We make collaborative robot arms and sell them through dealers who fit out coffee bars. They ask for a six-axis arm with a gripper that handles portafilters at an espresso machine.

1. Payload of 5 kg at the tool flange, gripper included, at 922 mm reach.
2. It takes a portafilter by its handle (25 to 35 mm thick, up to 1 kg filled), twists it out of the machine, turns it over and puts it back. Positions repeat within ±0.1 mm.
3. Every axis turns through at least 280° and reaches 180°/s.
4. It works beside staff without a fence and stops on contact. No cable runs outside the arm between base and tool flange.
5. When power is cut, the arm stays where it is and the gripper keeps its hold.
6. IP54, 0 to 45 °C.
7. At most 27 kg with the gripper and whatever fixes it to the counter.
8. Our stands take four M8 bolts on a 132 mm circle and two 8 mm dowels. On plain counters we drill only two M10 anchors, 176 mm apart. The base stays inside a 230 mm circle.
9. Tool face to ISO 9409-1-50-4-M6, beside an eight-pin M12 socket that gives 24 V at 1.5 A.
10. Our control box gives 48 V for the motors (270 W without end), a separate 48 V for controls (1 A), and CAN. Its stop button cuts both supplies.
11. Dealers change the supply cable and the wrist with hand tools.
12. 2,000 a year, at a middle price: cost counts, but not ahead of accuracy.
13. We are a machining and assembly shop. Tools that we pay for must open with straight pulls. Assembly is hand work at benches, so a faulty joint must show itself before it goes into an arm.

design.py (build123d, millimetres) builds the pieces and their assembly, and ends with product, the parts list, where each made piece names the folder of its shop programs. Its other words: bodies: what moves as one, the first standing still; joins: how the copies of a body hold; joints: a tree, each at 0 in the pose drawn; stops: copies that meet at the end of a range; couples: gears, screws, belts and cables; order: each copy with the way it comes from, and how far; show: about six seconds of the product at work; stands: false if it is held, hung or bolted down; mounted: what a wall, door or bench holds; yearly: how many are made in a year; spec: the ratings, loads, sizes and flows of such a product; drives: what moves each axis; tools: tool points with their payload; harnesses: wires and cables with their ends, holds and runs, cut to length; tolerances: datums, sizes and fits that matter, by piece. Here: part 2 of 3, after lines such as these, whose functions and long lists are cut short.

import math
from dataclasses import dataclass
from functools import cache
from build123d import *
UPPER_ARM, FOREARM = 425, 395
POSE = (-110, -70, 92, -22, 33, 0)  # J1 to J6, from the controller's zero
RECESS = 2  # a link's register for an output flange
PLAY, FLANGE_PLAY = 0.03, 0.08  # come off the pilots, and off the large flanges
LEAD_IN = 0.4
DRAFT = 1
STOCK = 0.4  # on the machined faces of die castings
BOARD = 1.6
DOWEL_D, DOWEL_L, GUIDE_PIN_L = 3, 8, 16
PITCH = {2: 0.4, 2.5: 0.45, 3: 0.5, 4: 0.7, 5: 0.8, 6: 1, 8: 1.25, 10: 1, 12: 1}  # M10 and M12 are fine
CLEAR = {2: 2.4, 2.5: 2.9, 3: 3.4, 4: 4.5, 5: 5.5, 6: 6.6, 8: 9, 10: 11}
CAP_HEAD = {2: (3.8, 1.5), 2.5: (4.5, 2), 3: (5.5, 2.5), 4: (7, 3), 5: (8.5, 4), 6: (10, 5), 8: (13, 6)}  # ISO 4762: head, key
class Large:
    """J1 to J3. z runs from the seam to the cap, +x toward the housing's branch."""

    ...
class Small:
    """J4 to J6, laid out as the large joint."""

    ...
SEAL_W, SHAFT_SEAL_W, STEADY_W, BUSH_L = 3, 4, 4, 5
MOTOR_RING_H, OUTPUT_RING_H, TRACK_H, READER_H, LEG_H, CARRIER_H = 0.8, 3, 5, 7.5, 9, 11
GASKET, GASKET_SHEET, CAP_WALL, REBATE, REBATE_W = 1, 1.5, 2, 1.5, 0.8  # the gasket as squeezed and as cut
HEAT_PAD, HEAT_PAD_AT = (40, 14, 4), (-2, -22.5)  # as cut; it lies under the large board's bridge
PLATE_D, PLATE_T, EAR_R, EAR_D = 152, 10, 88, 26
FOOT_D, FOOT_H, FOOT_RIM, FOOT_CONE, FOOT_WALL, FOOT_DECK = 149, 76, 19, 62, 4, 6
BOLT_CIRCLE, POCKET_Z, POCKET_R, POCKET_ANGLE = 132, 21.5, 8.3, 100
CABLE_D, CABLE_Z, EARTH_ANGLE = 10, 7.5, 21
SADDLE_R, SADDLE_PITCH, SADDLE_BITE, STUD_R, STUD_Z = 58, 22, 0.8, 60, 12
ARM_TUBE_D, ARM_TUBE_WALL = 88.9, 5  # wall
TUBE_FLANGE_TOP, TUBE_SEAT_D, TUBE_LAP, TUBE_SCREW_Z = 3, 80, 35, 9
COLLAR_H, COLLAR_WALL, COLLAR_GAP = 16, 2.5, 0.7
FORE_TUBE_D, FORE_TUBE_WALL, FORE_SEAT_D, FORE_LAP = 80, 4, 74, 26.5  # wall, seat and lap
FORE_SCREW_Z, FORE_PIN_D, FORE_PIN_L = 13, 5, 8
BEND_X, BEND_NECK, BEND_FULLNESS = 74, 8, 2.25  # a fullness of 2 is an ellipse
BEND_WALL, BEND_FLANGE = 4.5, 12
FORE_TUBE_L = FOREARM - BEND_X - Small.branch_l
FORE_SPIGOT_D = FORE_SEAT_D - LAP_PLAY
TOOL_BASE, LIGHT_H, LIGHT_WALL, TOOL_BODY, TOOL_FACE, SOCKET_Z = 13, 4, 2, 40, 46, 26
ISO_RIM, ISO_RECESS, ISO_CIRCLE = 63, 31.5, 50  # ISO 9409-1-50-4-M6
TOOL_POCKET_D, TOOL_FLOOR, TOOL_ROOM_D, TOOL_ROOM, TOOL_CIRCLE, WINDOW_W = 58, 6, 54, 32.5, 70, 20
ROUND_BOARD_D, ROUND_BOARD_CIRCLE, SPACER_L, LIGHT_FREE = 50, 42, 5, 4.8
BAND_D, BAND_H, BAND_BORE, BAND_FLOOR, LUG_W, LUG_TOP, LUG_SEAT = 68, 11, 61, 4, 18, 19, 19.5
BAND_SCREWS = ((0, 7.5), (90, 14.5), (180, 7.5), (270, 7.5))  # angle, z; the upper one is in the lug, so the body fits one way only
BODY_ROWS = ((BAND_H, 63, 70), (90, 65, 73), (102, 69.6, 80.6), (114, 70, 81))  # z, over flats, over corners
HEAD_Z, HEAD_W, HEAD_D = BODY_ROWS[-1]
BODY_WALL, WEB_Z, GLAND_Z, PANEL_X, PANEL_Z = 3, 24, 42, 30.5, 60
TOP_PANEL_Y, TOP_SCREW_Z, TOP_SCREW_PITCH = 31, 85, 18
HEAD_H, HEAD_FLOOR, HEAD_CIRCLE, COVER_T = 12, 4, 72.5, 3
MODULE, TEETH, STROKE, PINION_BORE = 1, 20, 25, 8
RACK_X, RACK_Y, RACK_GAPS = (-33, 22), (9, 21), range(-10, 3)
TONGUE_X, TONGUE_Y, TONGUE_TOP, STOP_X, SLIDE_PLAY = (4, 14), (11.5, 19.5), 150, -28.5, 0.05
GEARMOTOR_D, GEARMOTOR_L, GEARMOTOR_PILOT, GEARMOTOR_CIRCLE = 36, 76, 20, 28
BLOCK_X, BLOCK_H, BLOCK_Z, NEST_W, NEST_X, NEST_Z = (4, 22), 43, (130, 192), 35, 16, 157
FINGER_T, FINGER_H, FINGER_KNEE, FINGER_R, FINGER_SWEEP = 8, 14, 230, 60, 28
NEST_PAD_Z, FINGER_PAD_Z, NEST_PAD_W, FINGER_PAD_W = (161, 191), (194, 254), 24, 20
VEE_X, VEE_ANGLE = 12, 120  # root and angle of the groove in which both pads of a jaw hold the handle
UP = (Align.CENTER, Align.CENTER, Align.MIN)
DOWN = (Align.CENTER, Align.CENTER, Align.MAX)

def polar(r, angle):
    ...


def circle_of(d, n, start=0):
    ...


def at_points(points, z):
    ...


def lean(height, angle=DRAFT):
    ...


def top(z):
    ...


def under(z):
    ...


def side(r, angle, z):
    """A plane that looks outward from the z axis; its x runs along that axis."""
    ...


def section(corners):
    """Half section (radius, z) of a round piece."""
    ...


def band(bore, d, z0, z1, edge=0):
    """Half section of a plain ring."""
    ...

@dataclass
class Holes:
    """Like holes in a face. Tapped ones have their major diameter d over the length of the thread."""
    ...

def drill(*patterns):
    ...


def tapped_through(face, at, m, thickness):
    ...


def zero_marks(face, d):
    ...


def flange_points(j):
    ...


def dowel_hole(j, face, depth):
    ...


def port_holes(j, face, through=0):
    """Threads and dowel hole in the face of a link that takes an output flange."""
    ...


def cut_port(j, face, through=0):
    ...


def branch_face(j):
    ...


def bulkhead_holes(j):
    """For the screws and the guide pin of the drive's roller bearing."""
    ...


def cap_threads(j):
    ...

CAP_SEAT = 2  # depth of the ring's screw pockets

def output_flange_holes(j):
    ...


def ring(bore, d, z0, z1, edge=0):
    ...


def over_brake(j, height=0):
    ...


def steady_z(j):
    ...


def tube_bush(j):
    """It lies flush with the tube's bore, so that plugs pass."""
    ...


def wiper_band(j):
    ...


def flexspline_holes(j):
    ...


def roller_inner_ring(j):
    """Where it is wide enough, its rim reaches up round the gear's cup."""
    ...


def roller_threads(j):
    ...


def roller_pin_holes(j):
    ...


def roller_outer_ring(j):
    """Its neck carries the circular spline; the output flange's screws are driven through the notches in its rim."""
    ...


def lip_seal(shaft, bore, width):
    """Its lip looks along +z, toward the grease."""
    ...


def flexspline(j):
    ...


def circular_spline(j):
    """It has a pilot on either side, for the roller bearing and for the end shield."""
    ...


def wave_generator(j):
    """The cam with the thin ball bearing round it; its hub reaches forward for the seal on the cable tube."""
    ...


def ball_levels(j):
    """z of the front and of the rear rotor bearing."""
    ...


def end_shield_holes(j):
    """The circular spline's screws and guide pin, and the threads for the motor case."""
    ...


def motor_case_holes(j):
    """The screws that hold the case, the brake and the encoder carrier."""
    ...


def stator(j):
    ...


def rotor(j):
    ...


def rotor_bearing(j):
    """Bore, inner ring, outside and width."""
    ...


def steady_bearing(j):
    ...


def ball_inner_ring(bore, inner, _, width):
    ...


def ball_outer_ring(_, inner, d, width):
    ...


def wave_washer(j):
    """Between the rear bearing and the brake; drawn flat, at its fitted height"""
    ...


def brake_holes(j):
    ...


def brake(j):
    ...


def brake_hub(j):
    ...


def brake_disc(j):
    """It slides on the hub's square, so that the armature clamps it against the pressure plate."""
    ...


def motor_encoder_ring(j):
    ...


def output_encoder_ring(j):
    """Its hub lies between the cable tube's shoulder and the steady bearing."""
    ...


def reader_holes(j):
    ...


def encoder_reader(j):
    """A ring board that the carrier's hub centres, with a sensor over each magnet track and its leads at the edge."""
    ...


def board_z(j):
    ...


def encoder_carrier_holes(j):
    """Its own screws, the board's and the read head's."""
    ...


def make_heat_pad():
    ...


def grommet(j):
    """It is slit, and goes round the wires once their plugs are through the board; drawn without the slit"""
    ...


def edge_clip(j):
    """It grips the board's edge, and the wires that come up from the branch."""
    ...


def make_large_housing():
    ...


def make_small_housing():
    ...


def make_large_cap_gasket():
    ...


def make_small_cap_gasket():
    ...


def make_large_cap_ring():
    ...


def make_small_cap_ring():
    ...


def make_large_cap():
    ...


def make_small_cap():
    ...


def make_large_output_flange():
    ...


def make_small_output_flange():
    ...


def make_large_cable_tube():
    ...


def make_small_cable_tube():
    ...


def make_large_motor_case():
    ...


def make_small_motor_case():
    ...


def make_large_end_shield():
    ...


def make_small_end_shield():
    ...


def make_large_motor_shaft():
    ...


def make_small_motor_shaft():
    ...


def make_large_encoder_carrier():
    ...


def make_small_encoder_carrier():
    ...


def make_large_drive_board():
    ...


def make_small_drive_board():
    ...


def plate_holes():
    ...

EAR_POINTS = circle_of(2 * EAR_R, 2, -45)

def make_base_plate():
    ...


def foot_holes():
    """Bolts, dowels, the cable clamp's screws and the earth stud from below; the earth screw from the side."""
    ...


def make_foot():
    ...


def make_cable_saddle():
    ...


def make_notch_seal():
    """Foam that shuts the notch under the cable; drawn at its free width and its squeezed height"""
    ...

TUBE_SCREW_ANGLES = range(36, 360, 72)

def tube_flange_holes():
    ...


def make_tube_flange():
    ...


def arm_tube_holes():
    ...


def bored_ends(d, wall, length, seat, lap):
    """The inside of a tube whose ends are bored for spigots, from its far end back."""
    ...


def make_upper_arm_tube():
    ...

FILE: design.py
def make_collar_half():
    """Two halves close over the tube's screws."""
    r, tube, w = Large.d / 2, ARM_TUBE_D / 2, COLLAR_WALL
    with BuildPart() as part:
        with BuildSketch(Plane.XZ) as outline:
            Polygon((r - w, 0), (r, 0), (r - 0.5, 8.8), (tube + 1.2, COLLAR_H), (tube + 0.1, COLLAR_H), (tube + 0.15, COLLAR_H - 2.2), (r - w - 0.4, 7.5), align=None)
            fillet(outline.vertices().sort_by(Axis.X)[-2], 5)
        revolve(axis=Axis.Z, revolution_arc=180)
    return part.part


# ================================================================ forearm; z toward the elbow's housing, x along the tube
FORE_Z = -Large.branch_l
BEND_END = side(BEND_X, 0, FORE_Z)
BEND_MOUTH_D, BEND_BORE = 84, 65


@cache
def bend_body(wall=0):
    """Circles that fan out between two quarter ellipses, from the elbow's diameter to the tube's."""
    sections = []
    for angle in range(0, 91, 15):
        c, s = (abs(v) for v in polar(1, angle))
        full = (c ** BEND_FULLNESS + s ** BEND_FULLNESS) ** (-1 / BEND_FULLNESS)
        inner, outer = (Vector(BEND_X - (BEND_X - way * Large.d / 2) * c * k, 0, -BEND_NECK + (FORE_Z + way * FORE_TUBE_D / 2 + BEND_NECK) * s * k) for way, k in ((1, 1), (-1, full)))
        across = inner - outer
        with BuildSketch(Plane((inner + outer) / 2, x_dir=across, z_dir=across.cross(Vector(0, 1, 0)))) as sketch:
            Circle(across.length / 2 - wall)
        sections.append(sketch.sketch)
    with BuildPart() as body:
        loft(sections)
    return body.part


def bend_skin(stock=0):
    with BuildPart() as skin:
        add(bend_body())
        with Locations((0, 0, -BEND_NECK)):
            Cylinder(Large.d / 2, BEND_NECK + stock, align=UP)
        with Locations(BEND_END):
            Cylinder(FORE_SPIGOT_D / 2 + stock, FORE_LAP + stock, align=UP)
            if stock:
                Cylinder(FORE_TUBE_D / 2, stock, align=UP)
    return skin.part


def bend_room(past=1):
    with BuildPart() as room:
        add(bend_body(BEND_WALL))
        split(bisect_by=top(-BEND_FLANGE), keep=Keep.BOTTOM)
        split(bisect_by=BEND_END.offset(-4), keep=Keep.BOTTOM)
        with Locations((0, 0, past)):
            Cylinder(BEND_MOUTH_D / 2, BEND_FLANGE + past + 1, align=DOWN)
        with Locations(BEND_END.offset(-6)):
            Cylinder(BEND_BORE / 2, FORE_LAP + past + 6, align=UP)
    return room.part


def cross_pin_hole(frame=Location(), d=FORE_TUBE_D):
    """The pin clocks the tube to the bend; it lies flush, on the side toward the upper arm"""
    return Holes(Plane(frame * side(d / 2, 0, FORE_SCREW_Z).location), [(0, 0)], FORE_PIN_D, 5.5, reamed=True)


def make_forearm_bend():
    with BuildPart() as part:
        add(bend_skin())
        chamfer(part.edges().filter_by(GeomType.CIRCLE).sort_by(Axis.X)[-1], 1)
        add(bend_room(), mode=Mode.SUBTRACT)
        cut_port(Large, top(0), BEND_FLANGE - RECESS)
        drill(cross_pin_hole(BEND_END.location, FORE_SPIGOT_D))
    return part.part


def forearm_tube_section():
    return [(FORE_TUBE_D / 2, 0), (FORE_TUBE_D / 2, FORE_TUBE_L), *bored_ends(FORE_TUBE_D, FORE_TUBE_WALL, FORE_TUBE_L, FORE_SEAT_D, FORE_LAP)]


def forearm_tube_holes():
    """Flush screws hold and clock the wrist, which comes off"""
    return [Holes(side(FORE_TUBE_D / 2, 180 + a, FORE_TUBE_L - FORE_SCREW_Z), [(0, 0)], 3.2, FORE_TUBE_WALL, sink=7.1) for a in TUBE_SCREW_ANGLES]


def make_forearm_tube():
    with BuildPart() as part:
        revolve(section(forearm_tube_section()), Axis.Z)
        drill(cross_pin_hole(), *forearm_tube_holes())
    return part.part


def forearm_spigot_section():
    """One diameter fits the housing's register and the tube's bore."""
    r = (FORE_SEAT_D - PLAY) / 2
    return [(29, -RECESS, 1), (r, -RECESS, LEAD_IN), (r, FORE_LAP, 1), (29, FORE_LAP, 1)]


def forearm_spigot_holes():
    return (Holes(top(FORE_LAP), flange_points(Small), CLEAR[3], FORE_LAP + RECESS + 0.3), dowel_hole(Small, under(-RECESS), DOWEL_L / 2 + 0.5),
            *(tapped_through(side(FORE_SEAT_D / 2, a, FORE_SCREW_Z), [(0, 0)], 3, 8.2) for a in TUBE_SCREW_ANGLES))


def make_forearm_spigot():
    with BuildPart() as part:
        revolve(section(forearm_spigot_section()), Axis.Z)
        drill(*forearm_spigot_holes())
    return part.part


# ================================================================ tool end; it lies below the seam of J6
ROUND_BOARD_POINTS = circle_of(ROUND_BOARD_CIRCLE, 3, 60)
SOCKET_FACE, BUTTON_FACE = (side(Small.d / 2, angle, -SOCKET_Z) for angle in (270, 0))
SPOT_FACE = (15, 2)


def tool_base_section():
    r, register, pocket = Small.d / 2, Small.flange_d / 2, TOOL_POCKET_D / 2
    return [(13, -TOOL_FLOOR, LEAD_IN), (pocket, -TOOL_FLOOR), (pocket, -TOOL_BASE, LEAD_IN), (r, -TOOL_BASE, 0.3), (r, 0, 0.3),
            (register, 0, LEAD_IN), (register, -RECESS), (13, -RECESS, LEAD_IN)]


def tool_base_holes():
    return (*port_holes(Small, top(0), TOOL_BASE - RECESS),
            Holes(under(-TOOL_BASE), circle_of(TOOL_CIRCLE, 4, 45), 3, 9, thread=7.5),
            tapped_through(under(-TOOL_FLOOR), ROUND_BOARD_POINTS, 2.5, TOOL_FLOOR - RECESS))


def make_tool_base():
    with BuildPart() as part:
        revolve(section(tool_base_section()), Axis.Z)
        drill(*tool_base_holes())
        zero_marks(top(0), Small.d)
    return part.part


def make_light_ring():
    """It is also the seal between the tool's base and its flange."""
    return ring(Small.d - 2 * LIGHT_WALL, Small.d - 0.4, 0, LIGHT_FREE)


def tool_flange_section():
    r, rim, recess, pilot, room = Small.d / 2, (ISO_RIM - 0.02) / 2, ISO_RECESS / 2, (TOOL_POCKET_D - FLANGE_PLAY) / 2, TOOL_ROOM_D / 2
    light = -TOOL_BASE - LIGHT_H
    return [(0, -TOOL_BODY), (recess, -TOOL_BODY), (recess, -TOOL_FACE, LEAD_IN), (rim, -TOOL_FACE, LEAD_IN), (rim, -TOOL_BODY), (r, -TOOL_BODY, 0.8), (r, light),
            (r - LIGHT_WALL, light), (r - LIGHT_WALL, -TOOL_BASE, 0.3), (pilot, -TOOL_BASE), (pilot, 2 - TOOL_BASE, LEAD_IN), (room, 2 - TOOL_BASE, LEAD_IN),
            (room, -TOOL_ROOM), (0, -TOOL_ROOM)]


def tool_flange_holes():
    return (Holes(under(-TOOL_BODY), circle_of(TOOL_CIRCLE, 4, 45), CLEAR[3], TOOL_BODY - TOOL_BASE + 0.3, counterbore=(6, 3.2)),
            Holes(under(-TOOL_FACE), circle_of(ISO_CIRCLE, 4, 45), 6, 11, thread=9.5),
            Holes(under(-TOOL_FACE), [(ISO_CIRCLE / 2, 0)], 6, 6.5, reamed=True),
            *(Holes(face, [(0, 0)], 12, 14.3, thread=14, counterbore=SPOT_FACE) for face in (SOCKET_FACE, BUTTON_FACE)))


def make_tool_flange():
    with BuildPart() as part:
        revolve(section(tool_flange_section()), Axis.Z)
        with Locations((0, 0, 1 - TOOL_BASE - LIGHT_H)):  # windows from the lamps to the light ring
            for turn in (0, 90):
                Box(Small.d, WINDOW_W, 10, rotation=(0, 0, turn), align=UP, mode=Mode.SUBTRACT)
        drill(*tool_flange_holes())
    return part.part


def round_board(hole):
    with BuildPart() as part:
        with BuildSketch():
            Circle(ROUND_BOARD_D / 2)
            Circle(hole / 2, mode=Mode.SUBTRACT)
            with Locations(*ROUND_BOARD_POINTS):
                Circle(1.4, mode=Mode.SUBTRACT)
        extrude(amount=BOARD)
    return part.part


def make_tool_board():
    return round_board(Small.board_hole)


def make_tool_socket():
    """M12, eight pins, to IEC 61076-2-101."""
    with BuildPart() as part:
        revolve(section([(0, -10), (6, -10, 0.5), (6, 0), (7.2, 0), (7.2, 2), (6, 2), (6, 9, 0.5), (4.2, 9), (4.2, 3), (0, 3)]), Axis.Z)
    return part.part


def make_teach_button():
    with BuildPart() as part:
        revolve(section([(0, -10), (6, -10, 0.5), (6, 0), (7, 0), (7, 1.8, 0.8), (4.6, 1.8), (4.6, 0.8), (4.2, 0.8), (4.2, 2, 0.3), (0, 2)]), Axis.Z)
    return part.part


PLUG_Z, PLUG_L, PLUG_TURN = 15, 32, 195


def make_gripper_plug():
    """An angled M12 plug; its cable leaves along +x."""
    with BuildPart() as part:
        revolve(section([(6, 2.5), (7.3, 2.5, 0.4), (7.3, 10, 0.6), (5.5, 10), (5.5, PLUG_Z + 5.5, 2), (0, PLUG_Z + 5.5), (0, 9), (6, 9)]), Axis.Z)
        with Locations(side(0, 0, PLUG_Z)):
            Cone(4.8, 3.8, PLUG_L, align=UP)
    return part.part


# ================================================================ gripper
def adapter_section():
    spigot, r, bore = (ISO_RECESS - PLAY) / 2, BAND_D / 2, BAND_BORE / 2
    return [(12, -4, LEAD_IN), (spigot, -4, LEAD_IN), (spigot, 0), (r, 0, 0.6), (r, LUG_TOP, LEAD_IN), (bore, LUG_TOP, 0.3), (bore, BAND_FLOOR), (12, BAND_FLOOR, LEAD_IN)]


def adapter_holes():
    return (Holes(top(BAND_FLOOR), circle_of(ISO_CIRCLE, 4, 45), CLEAR[6], BAND_FLOOR + 0.3),
            Holes(top(BAND_FLOOR), [(0, ISO_CIRCLE / 2)], 6, BAND_FLOOR + 0.5, reamed=True),
            *(Holes(side(BAND_D / 2, a, z), [(0, 0)], CLEAR[3], 4) for a, z in BAND_SCREWS))


def make_gripper_adapter():
    with BuildPart() as part:
        revolve(section(adapter_section()), Axis.Z)
        with BuildSketch(top(BAND_H)):
            Circle(BAND_D)
            Rectangle(LUG_W, BAND_D, align=(Align.CENTER, Align.MIN), mode=Mode.SUBTRACT)
        extrude(amount=LUG_TOP, mode=Mode.SUBTRACT)
        drill(*adapter_holes())
    return part.part


def flatted(rows):
    """A round body with four flats, through rows of z, size over flats and diameter."""
    with BuildPart() as body:
        for z, flats, _ in rows:
            with BuildSketch(top(z)):
                Rectangle(flats, flats)
        loft(ruled=True)
        revolve(section([(0, rows[0][0]), *((d / 2, z) for z, _, d in rows), (0, rows[-1][0])]), Axis.Z, mode=Mode.INTERSECT)
    return body.part


TAB_Z, TAB_W = BAND_FLOOR + 0.3, 20  # four tabs reach into the adapter


@cache
def gripper_body_skin():
    with BuildPart() as skin:
        add(flatted([(BAND_H - STOCK, *BODY_ROWS[0][1:]), *BODY_ROWS[1:-1], (HEAD_Z + STOCK, HEAD_W, HEAD_D)]))
        with BuildSketch(under(BAND_H - STOCK)):
            Rectangle(BAND_D, TAB_W)
            Rectangle(TAB_W, BAND_D)
            Circle(BAND_BORE / 2 + 0.6, mode=Mode.INTERSECT)
        extrude(amount=BAND_H - STOCK - TAB_Z, taper=2)
    return skin.part


@cache
def gripper_body_rooms():
    """The board's room behind the web, with the web's window and three pads; the motor's room before it."""
    web = WEB_Z + 2.5
    with BuildPart() as rear:
        add(flatted([(TAB_Z, 52.8, 64), (web, 51.4, 62.6)]))
        with Locations(*[(x, y, WEB_Z) for x, y in ROUND_BOARD_POINTS]):
            Cone(2.7, 3, 2.5, align=UP, mode=Mode.SUBTRACT)
        with Locations((0, 0, web)):
            Cone(17, 16.8, BODY_WALL, align=UP)
    return rear.part, flatted([(web + BODY_WALL, 55, 63.5), (HEAD_Z + STOCK, 58.5, 67)])


def gripper_body_holes():
    return (Holes(top(HEAD_Z), circle_of(HEAD_CIRCLE, 4, 45), 3, 9, thread=7),
            tapped_through(under(WEB_Z), ROUND_BOARD_POINTS, 2.5, 2.5 + BODY_WALL),
            tapped_through(side(PANEL_X, 180, GLAND_Z), [(0, 0)], 10, 3.5),
            Holes(side(BODY_ROWS[1][1] / 2, 90, TOP_SCREW_Z), circle_of(TOP_SCREW_PITCH, 2, 90), 3, 4.3, thread=4, counterbore=(6.5, 0.3)),
            *(tapped_through(side(BAND_BORE / 2, a, z), [(0, 0)], 3, 4.6) for a, z in BAND_SCREWS))


def side_panel(angle):
    """The shallow pocket in each side of the body."""
    with BuildSketch(side(PANEL_X, angle, PANEL_Z)) as sketch:
        RectangleRounded(54, 25, 9)
    return sketch.sketch


def top_panel():
    """The recess for the type plate."""
    with BuildSketch(side(TOP_PANEL_Y, 90, PANEL_Z)) as sketch:
        SlotOverall(34, 22)
    return sketch.sketch


def make_type_plate():
    with BuildPart() as part:
        with BuildSketch():
            RectangleRounded(18, 12, 2)
        extrude(amount=0.5)
    return part.part


def lug_seat():
    with BuildSketch(under(LUG_SEAT)) as sketch:
        Rectangle(LUG_W + 6, BAND_D / 2 + 4, align=(Align.CENTER, Align.MAX))
        Circle(BAND_BORE / 2 - PLAY, mode=Mode.SUBTRACT)
        fillet(sketch.vertices(), 2.1)
    return sketch.sketch


def make_gripper_body():
    with BuildPart() as part:
        add(gripper_body_skin())
        add(gripper_body_rooms(), mode=Mode.SUBTRACT)
        split(bisect_by=top(HEAD_Z), keep=Keep.BOTTOM)
        revolve(band(BAND_BORE - 2 * PLAY, HEAD_D, 0, BAND_H), Axis.Z, mode=Mode.SUBTRACT)
        for floor in (side_panel(0), side_panel(180), top_panel(), lug_seat()):
            extrude(floor, 10, mode=Mode.SUBTRACT)
        drill(*gripper_body_holes())
    return part.part


RAIL_Z, COVER_Z = HEAD_Z + HEAD_FLOOR, HEAD_Z + HEAD_H
STRIP_POINTS = circle_of(54, 2)  # the screws of the cover's middle strip


def head_outline(z):
    with BuildSketch(top(z)) as sketch:
        Circle(HEAD_D / 2)
        Rectangle(HEAD_W, HEAD_W, mode=Mode.INTERSECT)
    return sketch.sketch


def guide_ways():
    """Two channels for the racks, and the pinion's pocket between them."""
    with BuildSketch(top(RAIL_Z)) as sketch:
        with GridLocations(0, sum(RACK_Y), 1, 2):
            Rectangle(HEAD_D + 20, RACK_Y[1] - RACK_Y[0])
        Circle(GEARMOTOR_D / 2)
    return sketch.sketch


def guide_holes():
    return (Holes(top(RAIL_Z), circle_of(GEARMOTOR_CIRCLE, 4, 45), CLEAR[3], HEAD_FLOOR + 0.3, sink=7.1),
            Holes(top(COVER_Z), circle_of(HEAD_CIRCLE, 4, 45), CLEAR[3], HEAD_H + 0.3),
            Holes(top(COVER_Z), STRIP_POINTS, 3, 8.5, thread=6.5))


def make_gripper_guide():
    with BuildPart() as part:
        extrude(head_outline(HEAD_Z), HEAD_H)
        extrude(guide_ways(), HEAD_H, mode=Mode.SUBTRACT)
        with Locations((0, 0, HEAD_Z)):
            Cylinder(GEARMOTOR_PILOT / 2, HEAD_FLOOR, align=UP, mode=Mode.SUBTRACT)
        drill(*guide_holes())
    return part.part


def cover_outline():
    y, wide = sum(TONGUE_Y) / 2, TONGUE_Y[1] - TONGUE_Y[0] + 0.6
    with BuildSketch(top(COVER_Z)) as sketch:
        add(head_outline(0))
        for way in (1, -1):
            with Locations((way * (TONGUE_X[0] - 0.6 + HEAD_W / 2), way * y)):
                RectangleRounded(HEAD_W, wide, 0.5, mode=Mode.SUBTRACT)
            with Locations((way * (STOP_X + STROKE / 2), way * y)):
                SlotOverall(STROKE + DOWEL_D, DOWEL_D + 0.6, mode=Mode.SUBTRACT)
    return sketch.sketch


def cover_holes():
    return [Holes(top(COVER_Z + COVER_T), points, CLEAR[3], COVER_T + 0.3, sink=6.7) for points in (circle_of(HEAD_CIRCLE, 4, 45), STRIP_POINTS)]


def make_gripper_cover():
    with BuildPart() as part:
        extrude(cover_outline(), COVER_T)
        drill(*cover_holes())
    return part.part


BACKLASH = 0.08
PINION_Z = (RAIL_Z + 0.5, COVER_Z - 0.5)


def pinion_section():
    r, bore = MODULE * (TEETH / 2 + 1), PINION_BORE / 2
    return [(bore, PINION_Z[0]), (r, PINION_Z[0]), (r, PINION_Z[1]), (bore, PINION_Z[1])]


KEY_W, KEY_TO = 2, 5  # DIN 6885 key on a shaft of 8


def make_pinion():
    pitch, pressure = MODULE * TEETH / 2, math.radians(20)
    base, root = pitch * math.cos(pressure), pitch - 1.25 * MODULE

    def flank(r, way):
        roll = math.acos(min(1, base / r))
        half_gap = (math.pi * MODULE / 2 + BACKLASH) / (2 * pitch) + math.tan(roll) - roll - math.tan(pressure) + pressure
        return polar(r, way * math.degrees(half_gap))

    radii = [base + (pitch + 1.2 * MODULE - base) * k / 5 for k in range(6)]
    with BuildSketch() as gap:
        with BuildLine():
            for way in (1, -1):
                Spline(*[flank(r, way) for r in radii])
            Polyline(flank(base, 1), flank(root, 1), flank(root, -1), flank(base, -1))
            Line(flank(radii[-1], 1), flank(radii[-1], -1))
        make_face()
    with BuildPart() as part:
        revolve(section(pinion_section()), Axis.Z)
        with BuildSketch(top(RAIL_Z)):
            with PolarLocations(0, TEETH, 180 / TEETH):
                add(gap.sketch)
            Rectangle(KEY_TO, KEY_W, align=(Align.MIN, Align.CENTER))
        extrude(amount=HEAD_H, mode=Mode.SUBTRACT)
    return part.part


def slab(xs, ys, zs, mode=Mode.ADD):
    with Locations((xs[0], ys[0], zs[0])):
        Box(xs[1] - xs[0], ys[1] - ys[0], zs[1] - zs[0], align=Align.MIN, mode=mode)


BLOCK_SCREWS = [(z, -sum(TONGUE_Y) / 2) for z in (136, 145)]  # on a side plane: z, -y
FINGER_SCREWS = [(z, 0) for z in (138, 150)]
RACK_BAR = (RACK_X, (RACK_Y[0] + SLIDE_PLAY, RACK_Y[1] - SLIDE_PLAY), (RAIL_Z + SLIDE_PLAY, COVER_Z - SLIDE_PLAY))


def jaw_holes():
    return (tapped_through(side(TONGUE_X[1], 0, 0), BLOCK_SCREWS, 4, TONGUE_X[1] - TONGUE_X[0]),
            Holes(top(COVER_Z - SLIDE_PLAY), [(STOP_X, sum(TONGUE_Y) / 2)], DOWEL_D, HEAD_H - HEAD_FLOOR + 0.5, reamed=True))


def make_jaw():
    line, half = MODULE * TEETH / 2, (math.pi * MODULE / 2 + BACKLASH) / 2
    root, tip = half - lean(1.25 * MODULE, 20), half + lean(MODULE, 20)
    with BuildPart() as part:
        slab(*RACK_BAR)
        slab(TONGUE_X, TONGUE_Y, (COVER_Z - 1, TONGUE_TOP))
        with BuildSketch(top(RAIL_Z)):
            with Locations(*[(k * math.pi * MODULE, line) for k in RACK_GAPS]):
                Polygon((-tip, -MODULE), (tip, -MODULE), (root, 1.25 * MODULE), (-root, 1.25 * MODULE), align=None)
        extrude(amount=HEAD_H - HEAD_FLOOR, mode=Mode.SUBTRACT)
        drill(*jaw_holes())
    return part.part


def block_pockets():
    """The floors of the tongue's slot and of the nest for the portafilter's handle."""
    with BuildSketch(Plane.YZ.offset(TONGUE_X[1])) as slot:
        with Locations((sum(TONGUE_Y) / 2, BLOCK_Z[0])):
            RectangleRounded(TONGUE_Y[1] - TONGUE_Y[0] + 0.1, 2 * (TONGUE_TOP + 4 - BLOCK_Z[0]), 3.5)
    with BuildSketch(Plane.YZ.offset(NEST_X)) as nest:
        with Locations((0, BLOCK_Z[1])):
            RectangleRounded(NEST_W, 2 * (BLOCK_Z[1] - NEST_Z), 6)
    return slot.sketch, nest.sketch


def block_holes():
    face = side(BLOCK_X[1], 0, 0)
    return Holes(face, BLOCK_SCREWS, CLEAR[4], 8.3, counterbore=(7.5, 4.2)), Holes(face, FINGER_SCREWS, 4, 12, thread=10)


def make_finger_block():
    with BuildPart() as part:
        slab(BLOCK_X, (-BLOCK_H / 2, BLOCK_H / 2), BLOCK_Z)
        chamfer([edge for face in part.faces().filter_by(Axis.X) for edge in face.edges()], 1.5)
        for floor in block_pockets():
            extrude(floor, -BLOCK_X[1], mode=Mode.SUBTRACT)
        drill(*block_holes())
    return part.part


def finger_outline():
    """A straight bar whose tip curves in toward the portafilter's bowl."""
    inner, outer = BLOCK_X[1], BLOCK_X[1] + FINGER_T
    centre = (inner - FINGER_R, FINGER_KNEE)
    with BuildSketch(Plane.XZ) as sketch:
        with BuildLine():
            near, far = CenterArc(centre, FINGER_R, 0, FINGER_SWEEP), CenterArc(centre, FINGER_R + FINGER_T, 0, FINGER_SWEEP)
            Line(near @ 1, far @ 1)
            Polyline(near @ 0, (inner, BLOCK_Z[0]), (outer, BLOCK_Z[0]), far @ 0)
        make_face()
        fillet(sketch.vertices().sort_by(Axis.Y)[-2:], 2.5)
    return sketch.sketch


def finger_holes():
    return Holes(side(BLOCK_X[1] + FINGER_T, 0, 0), FINGER_SCREWS, CLEAR[4], FINGER_T + 0.3, sink=9)


def make_finger():
    with BuildPart() as part:
        extrude(finger_outline(), FINGER_H / 2, both=True)
        faces = part.faces().sort_by(Axis.Y)
        chamfer(faces[0].edges() + faces[-1].edges(), 1)
        drill(finger_holes())
    return part.part


def pad(span, width, seat_x):
    """A drafted block with the groove for the handle; its back lies on z = 0, and x runs along the gripper."""
    root, height = seat_x - VEE_X, seat_x - VEE_X + lean(width / 2 - 1, 90 - VEE_ANGLE / 2)
    with BuildPart() as part:
        with BuildSketch():
            with Locations((sum(span) / 2, 0)):
                RectangleRounded(span[1] - span[0], width, 2)
        extrude(amount=height, taper=DRAFT)
        with BuildSketch(Plane.YZ):
            Polygon((0, root), (lean(width, VEE_ANGLE / 2), root + width), (-lean(width, VEE_ANGLE / 2), root + width), align=None)
        extrude(amount=span[1], mode=Mode.SUBTRACT)
    return part.part


def make_nest_pad():
    return pad(NEST_PAD_Z, NEST_PAD_W, NEST_X)


def finger_tip_ramp():
    """What the finger's curved tip takes off the back of its pad."""
    with BuildPart() as ramp:
        slab((FINGER_KNEE, FINGER_PAD_Z[1]), (-FINGER_PAD_W, FINGER_PAD_W), (0, FINGER_R))
        with Locations((FINGER_KNEE, 0, FINGER_R)):
            Cylinder(FINGER_R, 2 * FINGER_PAD_W, rotation=(90, 0, 0), mode=Mode.SUBTRACT)
    return ramp.part


def make_finger_pad():
    with BuildPart() as part:
        add(pad(FINGER_PAD_Z, FINGER_PAD_W, BLOCK_X[1]))
        add(finger_tip_ramp(), mode=Mode.SUBTRACT)
    return part.part


def make_gripper_board():
    return round_board(12)


def gearmotor_threads():
    return Holes(top(HEAD_Z), guide_holes()[0].at, 3, 7, thread=6)


def make_gripper_motor():
    r, end = GEARMOTOR_D / 2, HEAD_Z - GEARMOTOR_L
    with BuildPart() as part:
        revolve(section([(0, end), (r - 2, end, 1), (r - 2, HEAD_Z - 28), (r, HEAD_Z - 28), (r, HEAD_Z, 0.5), (GEARMOTOR_PILOT / 2 - PLAY, HEAD_Z),
                         (GEARMOTOR_PILOT / 2 - PLAY, HEAD_Z + 2, 0.3), (5.05, HEAD_Z + 2), (5.05, HEAD_Z - 10), (0, HEAD_Z - 10)]), Axis.Z)
        drill(gearmotor_threads())
    return part.part


def make_gripper_motor_shaft():
    r = (PINION_BORE - PLAY) / 2
    with BuildPart() as part:
        revolve(section([(0, HEAD_Z - 9.9), (5, HEAD_Z - 9.9), (5, PINION_Z[0]), (r, PINION_Z[0]), (r, PINION_Z[1], 0.3), (0, PINION_Z[1])]), Axis.Z)
        slab((0, KEY_TO - 0.2), (PLAY - KEY_W / 2, KEY_W / 2 - PLAY), (PINION_Z[0], PINION_Z[1] - 0.5))
    return part.part


GLAND_H, GLAND_L, GRIPPER_CABLE_D = 9, 9, 4.5


def make_gripper_gland():
    """The angled outlet that is moulded onto the gripper's cable, which leaves along +x."""
    with BuildPart() as part:
        revolve(section([(0, -4), (5, -4, 0.4), (5, 0), (7, 0), (7, 3, 0.5), (5.2, 3), (5.2, GLAND_H + 4.5, 2), (0, GLAND_H + 4.5)]), Axis.Z)
        with Locations(side(0, 0, GLAND_H)):
            Cone(3.8, 3.2, GLAND_L, align=UP)
    return part.part


# ================================================================ standard parts
def socket_screw(m, length, head, key, crown):
    with BuildPart() as part:
        revolve(section([(0, -length), (m / 2, -length, 0.1 * m), *head, (0, crown)]), Axis.Z)
        with BuildSketch(top(crown)):
            RegularPolygon(key / 2, 6, major_radius=False)
        extrude(amount=-0.55 * key, mode=Mode.SUBTRACT)
    return part.part


def make_cap_screw(m, length):
    d, key = CAP_HEAD[m]
    return socket_screw(m, length, [(m / 2, 0), (d / 2, 0), (d / 2, m, 0.1 * m)], key, m)


def make_button_screw(length):
    """ISO 7380 M3."""
    return socket_screw(3, length, [(1.5, 0), (2.85, 0), (2.85, 0.3), (2.3, 1.1), (1.3, 1.65)], 2, 1.65)


def make_sunk_screw(m, length):
    r = {3: 3.35, 4: 4.5}[m]
    return socket_screw(m, length, [(m / 2, m / 2 - r), (r, 0)], m / 2 + 0.5, 0)


def make_anchor_bolt():
    with BuildPart() as part:
        with BuildSketch():
            RegularPolygon(8, 6, major_radius=False, rotation=15)
        extrude(amount=6.4)
        revolve(section([(0, 0), (9.3, 0), (9.3, 5.5), (7.8, 6.4), (0, 6.4)]), Axis.Z, mode=Mode.INTERSECT)
        Cylinder(5, PLATE_T + 2, align=DOWN)  # without the end that lies in the counter
    return part.part


def make_washer(bore, d, t):
    return ring(bore, d, 0, t)


def make_spring_pin():
    """As it sits in its hole, without the slot"""
    return ring(DOWEL_D - 1.2, DOWEL_D + 0.04, 0, DOWEL_L, 0.2)


def make_dowel(d, length):
    """Its m6 fit is drawn as 0.01 over size"""
    with BuildPart() as part:
        Cylinder((d + 0.01) / 2, length, align=UP)
        chamfer(part.edges().filter_by(GeomType.CIRCLE), 0.3)
    return part.part


# ================================================================ frames
def turn(angle):
    return Rot(0, 0, angle)


def lift(z):
    return Pos(0, 0, z)


LARGE_PORT, SMALL_PORT = branch_face(Large).location, branch_face(Small).location
PLATE = turn(-180 - POSE[0])  # its +x is the cable's way out
FOOT = PLATE * lift(PLATE_T)
OUT1 = FOOT * lift(FOOT_H)
CASE1 = OUT1 * turn(POSE[0] - 90)
OUT2 = CASE1 * LARGE_PORT
CASE2 = OUT2 * turn(POSE[1] + 90)
CASE3 = CASE2 * Pos(UPPER_ARM, 0) * turn(180)
OUT3 = CASE3 * turn(POSE[2] - 180)
CASE4 = OUT3 * Pos(FOREARM, 0, FORE_Z + Small.branch_z) * Rot(0, 180, 0)
OUT4 = CASE4 * turn(-POSE[3] - 90)
CASE5 = OUT4 * SMALL_PORT.inverse()
OUT5 = CASE5 * turn(-POSE[4])
CASE6 = OUT5 * SMALL_PORT.inverse()
OUT6 = CASE6 * turn(-POSE[5])
GRIPPER = OUT6 * Plane((0, 0, -TOOL_FACE), x_dir=(0, 1, 0), z_dir=(0, 0, -1)).location

CASES = {Large: (CASE1, CASE2, CASE3), Small: (CASE4, CASE5, CASE6)}
OUTS = {Large: (OUT1, OUT2, OUT3), Small: (OUT4, OUT5, OUT6)}
ARM_ENDS = (CASE2 * LARGE_PORT, CASE3 * LARGE_PORT)
ARM_TUBE = ARM_ENDS[0] * lift(TUBE_FLANGE_TOP)
FORE_TUBE, FORE_END = OUT3 * BEND_END.location, CASE4 * SMALL_PORT
TOOL_BOARD = OUT6 * under(-TOOL_FLOOR - SPACER_L).location
SOCKET, BUTTON = (OUT6 * face.location * lift(-SPOT_FACE[1]) for face in (SOCKET_FACE, BUTTON_FACE))
PLUG = SOCKET * turn(PLUG_TURN)
GLAND = GRIPPER * side(PANEL_X, 180, GLAND_Z).location
GRIPPER_BOARD = GRIPPER * under(WEB_Z).location
JAWS = (GRIPPER, GRIPPER * turn(180))
NEST_PAD, FINGER_PAD = (side(-x, 180, 0).location for x in (NEST_X, BLOCK_X[1]))
EARTH_SCREW = FOOT * foot_holes()[4].places()[0]


def spread(piece, frames, places=(Location(),)):
    return [frame * place * piece for frame in frames for place in places]


def in_cases(j, piece, *places):
    """Copies on the housings of the three joints of a size."""
    return spread(piece, CASES[j], places or (Location(),))


def on_outputs(j, piece, *places):
    """Copies on the links that these joints turn."""
    return spread(piece, OUTS[j], places or (Location(),))


def dowel_place(j):
    return Pos(j.flange_circle / 2, 0, -RECESS - DOWEL_L / 2)


def guide_pin_places(j):
    return [hole.places(-hole.depth)[0] for hole in roller_pin_holes(j)]


if __name__ == "__main__":
    dowel, guide_pin = make_spring_pin(), make_dowel(DOWEL_D, GUIDE_PIN_L)
    assembly = Compound(children=[
        PLATE * make_base_plate(),  # Base plate-1
        *spread(make_washer(10.5, 20, 2), [PLATE], at_points(EAR_POINTS, PLATE_T)),  # Anchor washer
        *spread(make_anchor_bolt(), [PLATE], at_points(EAR_POINTS, PLATE_T + 2)),  # Anchor bolt
        FOOT * make_foot(),  # Foot-1
        *spread(make_cap_screw(8, 30), [FOOT], at_points(plate_holes()[0].at, POCKET_Z)),  # Foot bolt
        *spread(make_dowel(8, 16), [FOOT], at_points(plate_holes()[1].at, -7.5)),  # Foot dowel
        FOOT * Pos(SADDLE_R, 0, CABLE_Z) * make_cable_saddle(),  # Cable saddle-1
        FOOT * make_notch_seal(),  # Notch seal-1
        *spread(make_cap_screw(3, 8), [FOOT], foot_holes()[2].places(1.2)),  # Saddle screw
        *spread(make_washer(4.3, 9, 0.8), [EARTH_SCREW, FOOT * foot_holes()[3].places()[0]]),  # Earth washer
        *spread(make_cap_screw(4, 8), [EARTH_SCREW, FOOT * foot_holes()[3].places()[0]], [lift(0.8)]),  # Earth screw
        *in_cases(Large, make_large_housing()),  # Large housing
        *in_cases(Large, wiper_band(Large)),  # Large wiper band
        *in_cases(Large, make_cap_screw(4, 12), *bulkhead_holes(Large)[0].places()),  # Large housing screw
        *on_outputs(Large, make_large_output_flange()),  # Large output flange
        *on_outputs(Large, dowel, dowel_place(Large)),  # Large dowel
        *on_outputs(Large, make_cap_screw(4, 12), *output_flange_holes(Large)[0].places()),  # Large flange screw
        *on_outputs(Large, make_large_cable_tube()),  # Large cable tube
        *on_outputs(Large, tube_bush(Large), under(-RECESS).location),  # Large tube bush
        *on_outputs(Large, roller_inner_ring(Large)),  # Large roller bearing inner ring
        *in_cases(Large, roller_outer_ring(Large)),  # Large roller bearing outer ring
        *in_cases(Large, guide_pin, *guide_pin_places(Large)),  # Large guide pin
        *in_cases(Large, lip_seal(Large.race_d, Large.seal_d, SEAL_W), lift(Large.flange_top + 0.5)),  # Large lip seal
        *on_outputs(Large, flexspline(Large)),  # Large flexspline
        *on_outputs(Large, make_cap_screw(6, 16), *flexspline_holes(Large).places()),  # Large flexspline screw
        *in_cases(Large, circular_spline(Large)),  # Large circular spline
        *in_cases(Large, wave_generator(Large)),  # Large wave generator
        *in_cases(Large, lip_seal(Large.tube_d, Large.shaft_d - 1, SEAL_W), under(Large.spline_z).location),  # Large tube seal
        *in_cases(Large, make_large_end_shield()),  # Large end shield
        *in_cases(Large, lip_seal(Large.shaft_d, Large.shaft_seal_d, SHAFT_SEAL_W), under(Large.spline_top + SHAFT_SEAL_W).location),  # Large shaft seal
        *in_cases(Large, make_cap_screw(4, 20), *end_shield_holes(Large)[0].places()),  # Large spline screw
        *in_cases(Large, make_large_motor_case()),  # Large motor case
        *in_cases(Large, make_cap_screw(3, 40), *motor_case_holes(Large)[0].places()),  # Large case screw
        *in_cases(Large, stator(Large)),  # Large stator
        *in_cases(Large, rotor(Large)),  # Large rotor
        *in_cases(Large, make_large_motor_shaft()),  # Large motor shaft
        *in_cases(Large, ball_inner_ring(*rotor_bearing(Large)), *map(lift, ball_levels(Large))),  # Large ball bearing inner ring
        *in_cases(Large, ball_outer_ring(*rotor_bearing(Large)), *map(lift, ball_levels(Large))),  # Large ball bearing outer ring
        *in_cases(Large, wave_washer(Large)),  # Large wave washer
        *in_cases(Large, brake(Large)),  # Large brake
        *in_cases(Large, brake_hub(Large)),  # Large brake hub
        *in_cases(Large, brake_disc(Large)),  # Large brake disc
        *in_cases(Large, make_cap_screw(3, 12), *brake_holes(Large).places()),  # Large brake screw
        *in_cases(Large, motor_encoder_ring(Large)),  # Large motor encoder ring
        *on_outputs(Large, output_encoder_ring(Large)),  # Large output encoder ring
        *on_outputs(Large, ball_inner_ring(*steady_bearing(Large)), lift(steady_z(Large))),  # Large steady bearing inner ring
        *in_cases(Large, ball_outer_ring(*steady_bearing(Large)), lift(steady_z(Large))),  # Large steady bearing outer ring
        *in_cases(Large, make_large_encoder_carrier()),  # Large encoder carrier
        *in_cases(Large, make_cap_screw(3, 8), *encoder_carrier_holes(Large)[0].places()),  # Large carrier screw
        *in_cases(Large, encoder_reader(Large)),  # Large encoder reader
        *in_cases(Large, make_cap_screw(2, 4), *reader_holes(Large).places()),  # Large reader screw
        *in_cases(Large, make_large_drive_board(), lift(board_z(Large))),  # Large drive board

        *in_cases(Large, grommet(Large), lift(board_z(Large))),  # Large grommet
        *in_cases(Large, edge_clip(Large), lift(board_z(Large))),  # Large edge clip
        *in_cases(Large, make_cap_screw(3, 8), *encoder_carrier_holes(Large)[1].places(BOARD)),  # Large board screw
        *in_cases(Large, make_heat_pad(), Pos(*HEAT_PAD_AT, (over_brake(Large, CARRIER_H) + board_z(Large) - HEAT_PAD[2]) / 2)),  # Large heat pad
        *in_cases(Large, make_large_cap_gasket(), lift(Large.length)),  # Large cap gasket
        *in_cases(Large, make_large_cap(), lift(Large.length + GASKET)),  # Large cap
        *in_cases(Large, make_large_cap_ring(), lift(Large.length + GASKET)),  # Large cap ring
        *in_cases(Large, make_button_screw(8), *cap_threads(Large).places(GASKET + Large.ring_t - CAP_SEAT)),  # Large cap screw
        *in_cases(Small, make_small_housing()),  # Small housing
        *in_cases(Small, wiper_band(Small)),  # Small wiper band
        *in_cases(Small, make_cap_screw(3, 10), *bulkhead_holes(Small)[0].places()),  # Small housing screw
        *on_outputs(Small, make_small_output_flange()),  # Small output flange
        *on_outputs(Small, dowel, dowel_place(Small)),  # Small dowel
        *on_outputs(Small, make_cap_screw(3, 10), *output_flange_holes(Small)[0].places()),  # Small flange screw
        *on_outputs(Small, make_small_cable_tube()),  # Small cable tube
        *on_outputs(Small, tube_bush(Small), under(-RECESS).location),  # Small tube bush
        *on_outputs(Small, roller_inner_ring(Small)),  # Small roller bearing inner ring
        *in_cases(Small, roller_outer_ring(Small)),  # Small roller bearing outer ring
        *in_cases(Small, guide_pin, *guide_pin_places(Small)),  # Small guide pin
        *in_cases(Small, lip_seal(Small.race_d, Small.seal_d, SEAL_W), lift(Small.flange_top + 0.5)),  # Small lip seal
        *on_outputs(Small, flexspline(Small)),  # Small flexspline
        *on_outputs(Small, make_cap_screw(3, 16), *flexspline_holes(Small).places()),  # Small flexspline screw
        *in_cases(Small, circular_spline(Small)),  # Small circular spline
        *in_cases(Small, wave_generator(Small)),  # Small wave generator
        *in_cases(Small, lip_seal(Small.tube_d, Small.shaft_d - 1, SEAL_W), under(Small.spline_z).location),  # Small tube seal
        *in_cases(Small, make_small_end_shield()),  # Small end shield
        *in_cases(Small, lip_seal(Small.shaft_d, Small.shaft_seal_d, SHAFT_SEAL_W), under(Small.spline_top + SHAFT_SEAL_W).location),  # Small shaft seal
        *in_cases(Small, make_cap_screw(3, 12), *end_shield_holes(Small)[0].places()),  # Small spline screw
        *in_cases(Small, make_small_motor_case()),  # Small motor case
        *in_cases(Small, make_cap_screw(2.5, 25), *motor_case_holes(Small)[0].places()),  # Small case screw
        *in_cases(Small, stator(Small)),  # Small stator
        *in_cases(Small, rotor(Small)),  # Small rotor
        *in_cases(Small, make_small_motor_shaft()),  # Small motor shaft
        *in_cases(Small, ball_inner_ring(*rotor_bearing(Small)), *map(lift, ball_levels(Small))),  # Small ball bearing inner ring
        *in_cases(Small, ball_outer_ring(*rotor_bearing(Small)), *map(lift, ball_levels(Small))),  # Small ball bearing outer ring
        *in_cases(Small, wave_washer(Small)),  # Small wave washer
        *in_cases(Small, brake(Small)),  # Small brake
        *in_cases(Small, brake_hub(Small)),  # Small brake hub
        *in_cases(Small, brake_disc(Small)),  # Small brake disc
        *in_cases(Small, make_cap_screw(2.5, 10), *brake_holes(Small).places()),  # Small brake screw
        *in_cases(Small, motor_encoder_ring(Small)),  # Small motor encoder ring
        *on_outputs(Small, output_encoder_ring(Small)),  # Small output encoder ring
        *on_outputs(Small, ball_inner_ring(*steady_bearing(Small)), lift(steady_z(Small))),  # Small steady bearing inner ring
        *in_cases(Small, ball_outer_ring(*steady_bearing(Small)), lift(steady_z(Small))),  # Small steady bearing outer ring
        *in_cases(Small, make_small_encoder_carrier()),  # Small encoder carrier
        *in_cases(Small, make_cap_screw(2.5, 8), *encoder_carrier_holes(Small)[0].places()),  # Small carrier screw
        *in_cases(Small, encoder_reader(Small)),  # Small encoder reader
        *in_cases(Small, make_cap_screw(2, 4), *reader_holes(Small).places()),  # Small reader screw
        *in_cases(Small, make_small_drive_board(), lift(board_z(Small))),  # Small drive board
        *in_cases(Small, grommet(Small), lift(board_z(Small))),  # Small grommet
        *in_cases(Small, edge_clip(Small), lift(board_z(Small))),  # Small edge clip
        *in_cases(Small, make_cap_screw(2.5, 6), *encoder_carrier_holes(Small)[1].places(BOARD)),  # Small board screw
        *in_cases(Small, make_small_cap_gasket(), lift(Small.length)),  # Small cap gasket
        *in_cases(Small, make_small_cap(), lift(Small.length + GASKET)),  # Small cap
        *in_cases(Small, make_small_cap_ring(), lift(Small.length + GASKET)),  # Small cap ring
        *in_cases(Small, make_cap_screw(2, 6), *cap_threads(Small).places(GASKET + Small.ring_t - CAP_SEAT)),  # Small cap screw
        *spread(make_tube_flange(), ARM_ENDS),  # Tube flange
        *spread(dowel, ARM_ENDS, [dowel_place(Large)]),  # Link dowel
        *spread(make_cap_screw(4, 12), ARM_ENDS, tube_flange_holes()[0].places()),  # Tube flange screw
        ARM_TUBE * make_upper_arm_tube(),  # Upper arm tube-1
        *spread(make_sunk_screw(4, 10), [ARM_TUBE], [h.places(-0.3)[0] for h in arm_tube_holes()]),  # Tube screw
        *spread(make_collar_half(), ARM_ENDS, [lift(COLLAR_GAP) * turn(a) for a in (0, 180)]),  # Collar half
        OUT3 * make_forearm_bend(),  # Forearm bend-1
        FORE_TUBE * make_forearm_tube(),  # Forearm tube-1
        FORE_TUBE * cross_pin_hole().places(-FORE_PIN_L)[0] * make_dowel(FORE_PIN_D, FORE_PIN_L),  # Forearm pin-1
        *spread(make_sunk_screw(3, 10), [FORE_TUBE], [h.places(-0.2)[0] for h in forearm_tube_holes()]),  # Forearm screw
        FORE_END * make_forearm_spigot(),  # Forearm spigot-1
        FORE_END * dowel_place(Small) * dowel,  # Link dowel-3
        *spread(make_cap_screw(3, 35), [FORE_END], forearm_spigot_holes()[0].places()),  # Spigot screw
        OUT6 * make_tool_base(),  # Tool base-1
        OUT6 * lift(-TOOL_BASE - (LIGHT_H + LIGHT_FREE) / 2) * make_light_ring(),  # Light ring-1
        OUT6 * make_tool_flange(),  # Tool flange-1
        *spread(make_cap_screw(3, 30), [OUT6], tool_flange_holes()[0].places()),  # Tool flange screw
        TOOL_BOARD * make_tool_board(),  # Tool board-1
        TOOL_BOARD * grommet(Small),  # Small grommet-4
        *spread(make_washer(2.7, 5, SPACER_L), [TOOL_BOARD], at_points(ROUND_BOARD_POINTS, -SPACER_L)),  # Board spacer
        *spread(make_cap_screw(2.5, 10), [TOOL_BOARD], at_points(ROUND_BOARD_POINTS, BOARD)),  # Tool board screw
        SOCKET * make_tool_socket(),  # Tool socket-1
        BUTTON * make_teach_button(),  # Teach button-1
        PLUG * make_gripper_plug(),  # Gripper plug-1
        GRIPPER * make_gripper_adapter(),  # Gripper adapter-1
        GRIPPER * Pos(0, ISO_CIRCLE / 2, -6) * make_dowel(6, 10),  # Adapter dowel-1
        *spread(make_cap_screw(6, 12), [GRIPPER], adapter_holes()[0].places()),  # Adapter screw
        *spread(make_button_screw(8), [GRIPPER], [h.places()[0] for h in adapter_holes()[2:]]),  # Band screw
        GRIPPER * make_gripper_body(),  # Gripper body-1
        GRIPPER * side(TOP_PANEL_Y, 90, PANEL_Z).location * make_type_plate(),  # Type plate-1
        *spread(make_button_screw(6), [GRIPPER], gripper_body_holes()[3].places()),  # Accessory screw
        GLAND * make_gripper_gland(),  # Gripper gland-1
        GRIPPER_BOARD * make_gripper_board(),  # Gripper board-1
        *spread(make_cap_screw(2.5, 6), [GRIPPER_BOARD], at_points(ROUND_BOARD_POINTS, BOARD)),  # Gripper board screw
        GRIPPER * make_gripper_guide(),  # Gripper guide-1
        GRIPPER * make_gripper_motor(),  # Gripper motor-1
        GRIPPER * make_gripper_motor_shaft(),  # Gripper motor shaft-1
        *spread(make_sunk_screw(3, 8), [GRIPPER], guide_holes()[0].places(-0.2)),  # Gripper motor screw
        GRIPPER * make_pinion(),  # Pinion-1
        GRIPPER * make_gripper_cover(),  # Gripper cover-1
        *spread(make_sunk_screw(3, 20), [GRIPPER], cover_holes()[0].places()),  # Guide screw
        *spread(make_sunk_screw(3, 8), [GRIPPER], cover_holes()[1].places()),  # Cover screw
        *spread(make_jaw(), JAWS),  # Jaw
        *spread(dowel, JAWS, [Pos(STOP_X, sum(TONGUE_Y) / 2, COVER_Z + COVER_T - DOWEL_L)]),  # Stop pin
        *spread(make_finger_block(), JAWS),  # Finger block
        *spread(make_cap_screw(4, 12), JAWS, block_holes()[0].places()),  # Block screw
        *spread(make_finger(), JAWS),  # Finger
        *spread(make_sunk_screw(4, 16), JAWS, finger_holes().places()),  # Finger screw
        *spread(make_nest_pad(), JAWS, [NEST_PAD]),  # Nest pad
        *spread(make_finger_pad(), JAWS, [FINGER_PAD]),  # Finger pad
    ])


# ================================================================ product
WHITE, BLACK, ORANGE, BLACK_NICKEL = "#f4f4f0 paint", "#2b2b2e anodised", "#f0742c plastic", "#303034 nickel"
SPRING_PIN = ("slotted spring pin 3 x 8, 3.4 across when free", "spring steel", 0.28, "steel")
GEARMOTOR = "planetary gear motor 36, 24 V 20 W, 100:1, 3 N m, with encoder and spring-applied brake"
DIE_CAST, WROUGHT = "aluminium A380", "aluminium 6061-T6"


def point(frame, x=0, y=0, z=0):
    return [round(v, 4) for v in (frame * Pos(x, y, z)).position]


def way(frame, x=0, y=0, z=0):
    return [round(v, 6) for v in ((frame * Pos(x, y, z)).position - frame.position).normalized()]


def thread(male, m, start, end):
    return {"male": male, "d": m, "pitch": PITCH[m], "from": start, "to": end}


def threads(*patterns):
    return [thread(False, h.d, point(at), point(h.face.location, *xy, -h.thread)) for h in patterns if h.thread for at, xy in zip(h.places(), h.at)]


def made(name, material, finish, *patterns):
    return {name: {"folder": name.lower().replace(" ", "_"), "material": material, "finish": finish, "threads": threads(*patterns)}}


def bought(name, what, material=None, grams=None, finish=None, **more):
    return {name: {"bought": what, **{k: v for k, v in (("material", material), ("finish", finish or material), ("grams", grams)) if v}, **more}}


CATALOGUE = {
    Large: dict(gear="strain wave reducer size 25, 100:1, high-torque long cup, 87 N m at 2000 rpm, 140 N m mean, 204 N m peak",
                motor="frameless brushless motor 76 x 22, 48 V 550 W, 1.75 N m at 11 A, 3000 rpm, with thermistor",
                roller="flanged crossed roller bearing 104 x 30.5 for a gear of size 25", ball="BEARING 6805", steady="sealed ball bearing 6703, 17 x 23 x 4",
                brake="spring-applied brake 63 x 15, 48 V 6 W, 1.8 N m", screws=("M4x12", "M4x12", "M6x16", "M4x20", "M3x40", "M3x12", "M3x8", "M3x8"),
                grams=dict(inner=320, outer=560, cup=66, spline=170, cam=160, stator=570, rotor=170, brake=240, hub=15, disc=16, ring=20)),
    Small: dict(gear="strain wave reducer size 17, 100:1, short cup, 16 N m at 2000 rpm, 27 N m mean, 37 N m peak",
                motor="frameless brushless motor 50 x 10, 48 V 90 W, 0.28 N m at 2 A, 3000 rpm",
                roller="flanged crossed roller bearing 72 x 18.5 for a gear of size 17", ball="sealed ball bearing 6704, 20 x 27 x 4", steady="sealed ball bearing 6701, 12 x 18 x 4",
                brake="spring-applied brake 46 x 12, 48 V 3 W, 0.35 N m", screws=("M3x10", "M3x10", "M3x16", "M3x12", "M2.5x25", "M2.5x10", "M2.5x8", "M2.5x6"),
                grams=dict(inner=100, outer=200, cup=15, spline=50, cam=42, stator=130, rotor=26, brake=90, hub=10, disc=5, ring=10)),
}


def joint_pieces(j):
    n, c = j.name, CATALOGUE[j]
    g = c["grams"]
    pieces = {
        **made(f"{n} housing", DIE_CAST, WHITE, cap_threads(j), *port_holes(j, branch_face(j))),
        **made(f"{n} cap", "ABS", "#f4f4f0 plastic"),
        **made(f"{n} cap ring", "ABS", ORANGE),
        **made(f"{n} cap gasket", "foam", "#e0662a rubber"),
        **made(f"{n} output flange", "steel C45", "blackened steel", *output_flange_holes(j)),
        **made(f"{n} cable tube", "steel C45", "steel"),
        **made(f"{n} end shield", WROUGHT, "aluminium", *end_shield_holes(j)),
        **made(f"{n} motor case", DIE_CAST, "aluminium", *motor_case_holes(j)),
        **made(f"{n} motor shaft", "steel C45", "steel"),
        **made(f"{n} encoder carrier", DIE_CAST, "aluminium", *encoder_carrier_holes(j)),
        **bought(f"{n} tube bush", f"cable bush {j.tube_bore} x {j.tube_bore + 2}", "rubber EPDM", 0.3, "black rubber"),
        **bought(f"{n} wiper band", f"felt wiper band {j.flange_d} x 1.2", "felt", 0.6, "dark grey felt"),
        **bought(f"{n} roller bearing inner ring", c["roller"], "steel", g["inner"]),
        **bought(f"{n} roller bearing outer ring", c["roller"], "steel", g["outer"], threads=threads(*roller_threads(j))),
        **bought(f"{n} lip seal", f"radial shaft seal {j.race_d} x {j.seal_d} x {SEAL_W}", "rubber NBR", 3, "black rubber"),
        **bought(f"{n} shaft seal", f"radial shaft seal {j.shaft_d} x {j.shaft_seal_d} x {SHAFT_SEAL_W}", "rubber NBR", 1.5, "black rubber"),
        **bought(f"{n} tube seal", f"radial shaft seal {j.tube_d} x {j.shaft_d - 1} x {SEAL_W}", "rubber NBR", 1, "black rubber"),
        **bought(f"{n} flexspline", c["gear"], "steel", g["cup"]),
        **bought(f"{n} circular spline", c["gear"], "steel", g["spline"]),
        **bought(f"{n} wave generator", c["gear"], "steel", g["cam"]),
        **bought(f"{n} stator", c["motor"], "steel", g["stator"], "copper"),
        **bought(f"{n} rotor", c["motor"], "steel", g["rotor"], "blackened steel"),
        **bought(f"{n} wave washer", f"wave spring washer for a bore of {j.ball_d}, free height 2", "spring steel", 0.5, "steel"),
        **bought(f"{n} brake", c["brake"], "steel", g["brake"], "zinc steel"),
        **bought(f"{n} brake hub", c["brake"], "steel", g["hub"]),
        **bought(f"{n} brake disc", c["brake"], "steel", g["disc"], "blackened steel"),
        **bought(f"{n} motor encoder ring", f"magnet ring {j.encoder_d} on hub, for a 17 bit encoder", "steel", g["ring"], "blackened steel"),
        **bought(f"{n} output encoder ring", f"magnet ring {j.encoder_d - 8} on hub, for a 20 bit absolute encoder", "steel", 0.7 * g["ring"], "blackened steel"),
        **bought(f"{n} encoder reader", f"dual magnetic encoder read head {j.brake_d}, 3.3 V, SPI, with leads", "FR4", g["ring"] / 2, "green plastic"),
        **bought(f"{n} grommet", f"split cable grommet {j.board_hole} x {j.bundle_d}", "rubber EPDM", 0.5, "black rubber"),
        **bought(f"{n} edge clip", f"cable clip {j.bundle_d} for an edge of {BOARD}", "PA6", 0.08, "white plastic"),
        **bought(f"{n} dowel", *SPRING_PIN),
        **bought(f"{n} guide pin", f"ISO2338 {DOWEL_D}x{GUIDE_PIN_L}"),
        **bought(f"{n} reader screw", "ISO4762 M2x4"),
        **bought(f"{n} cap screw", "ISO7380 M3x8" if j is Large else "ISO4762 M2x6", finish="nickel"),
    }
    for half in ("inner", "outer"):
        pieces |= bought(f"{n} ball bearing {half} ring", c["ball"], *(("steel", 3) if j is Small else ())) | bought(f"{n} steady bearing {half} ring", c["steady"], "steel", 2)
    for use, size in zip(("flange", "housing", "flexspline", "spline", "case", "brake", "carrier", "board"), c["screws"]):
        pieces |= bought(f"{n} {use} screw", f"ISO4762 {size}")
    return pieces


def copies(piece, count, first=1):
    return [f"{piece}-{k}" for k in range(first, first + count)]


def put(names, direction=None, travel=40, **more):
    return {"put": [names] if isinstance(names, str) else names, **({"from": direction, "travel": travel} if direction else {}), **more}
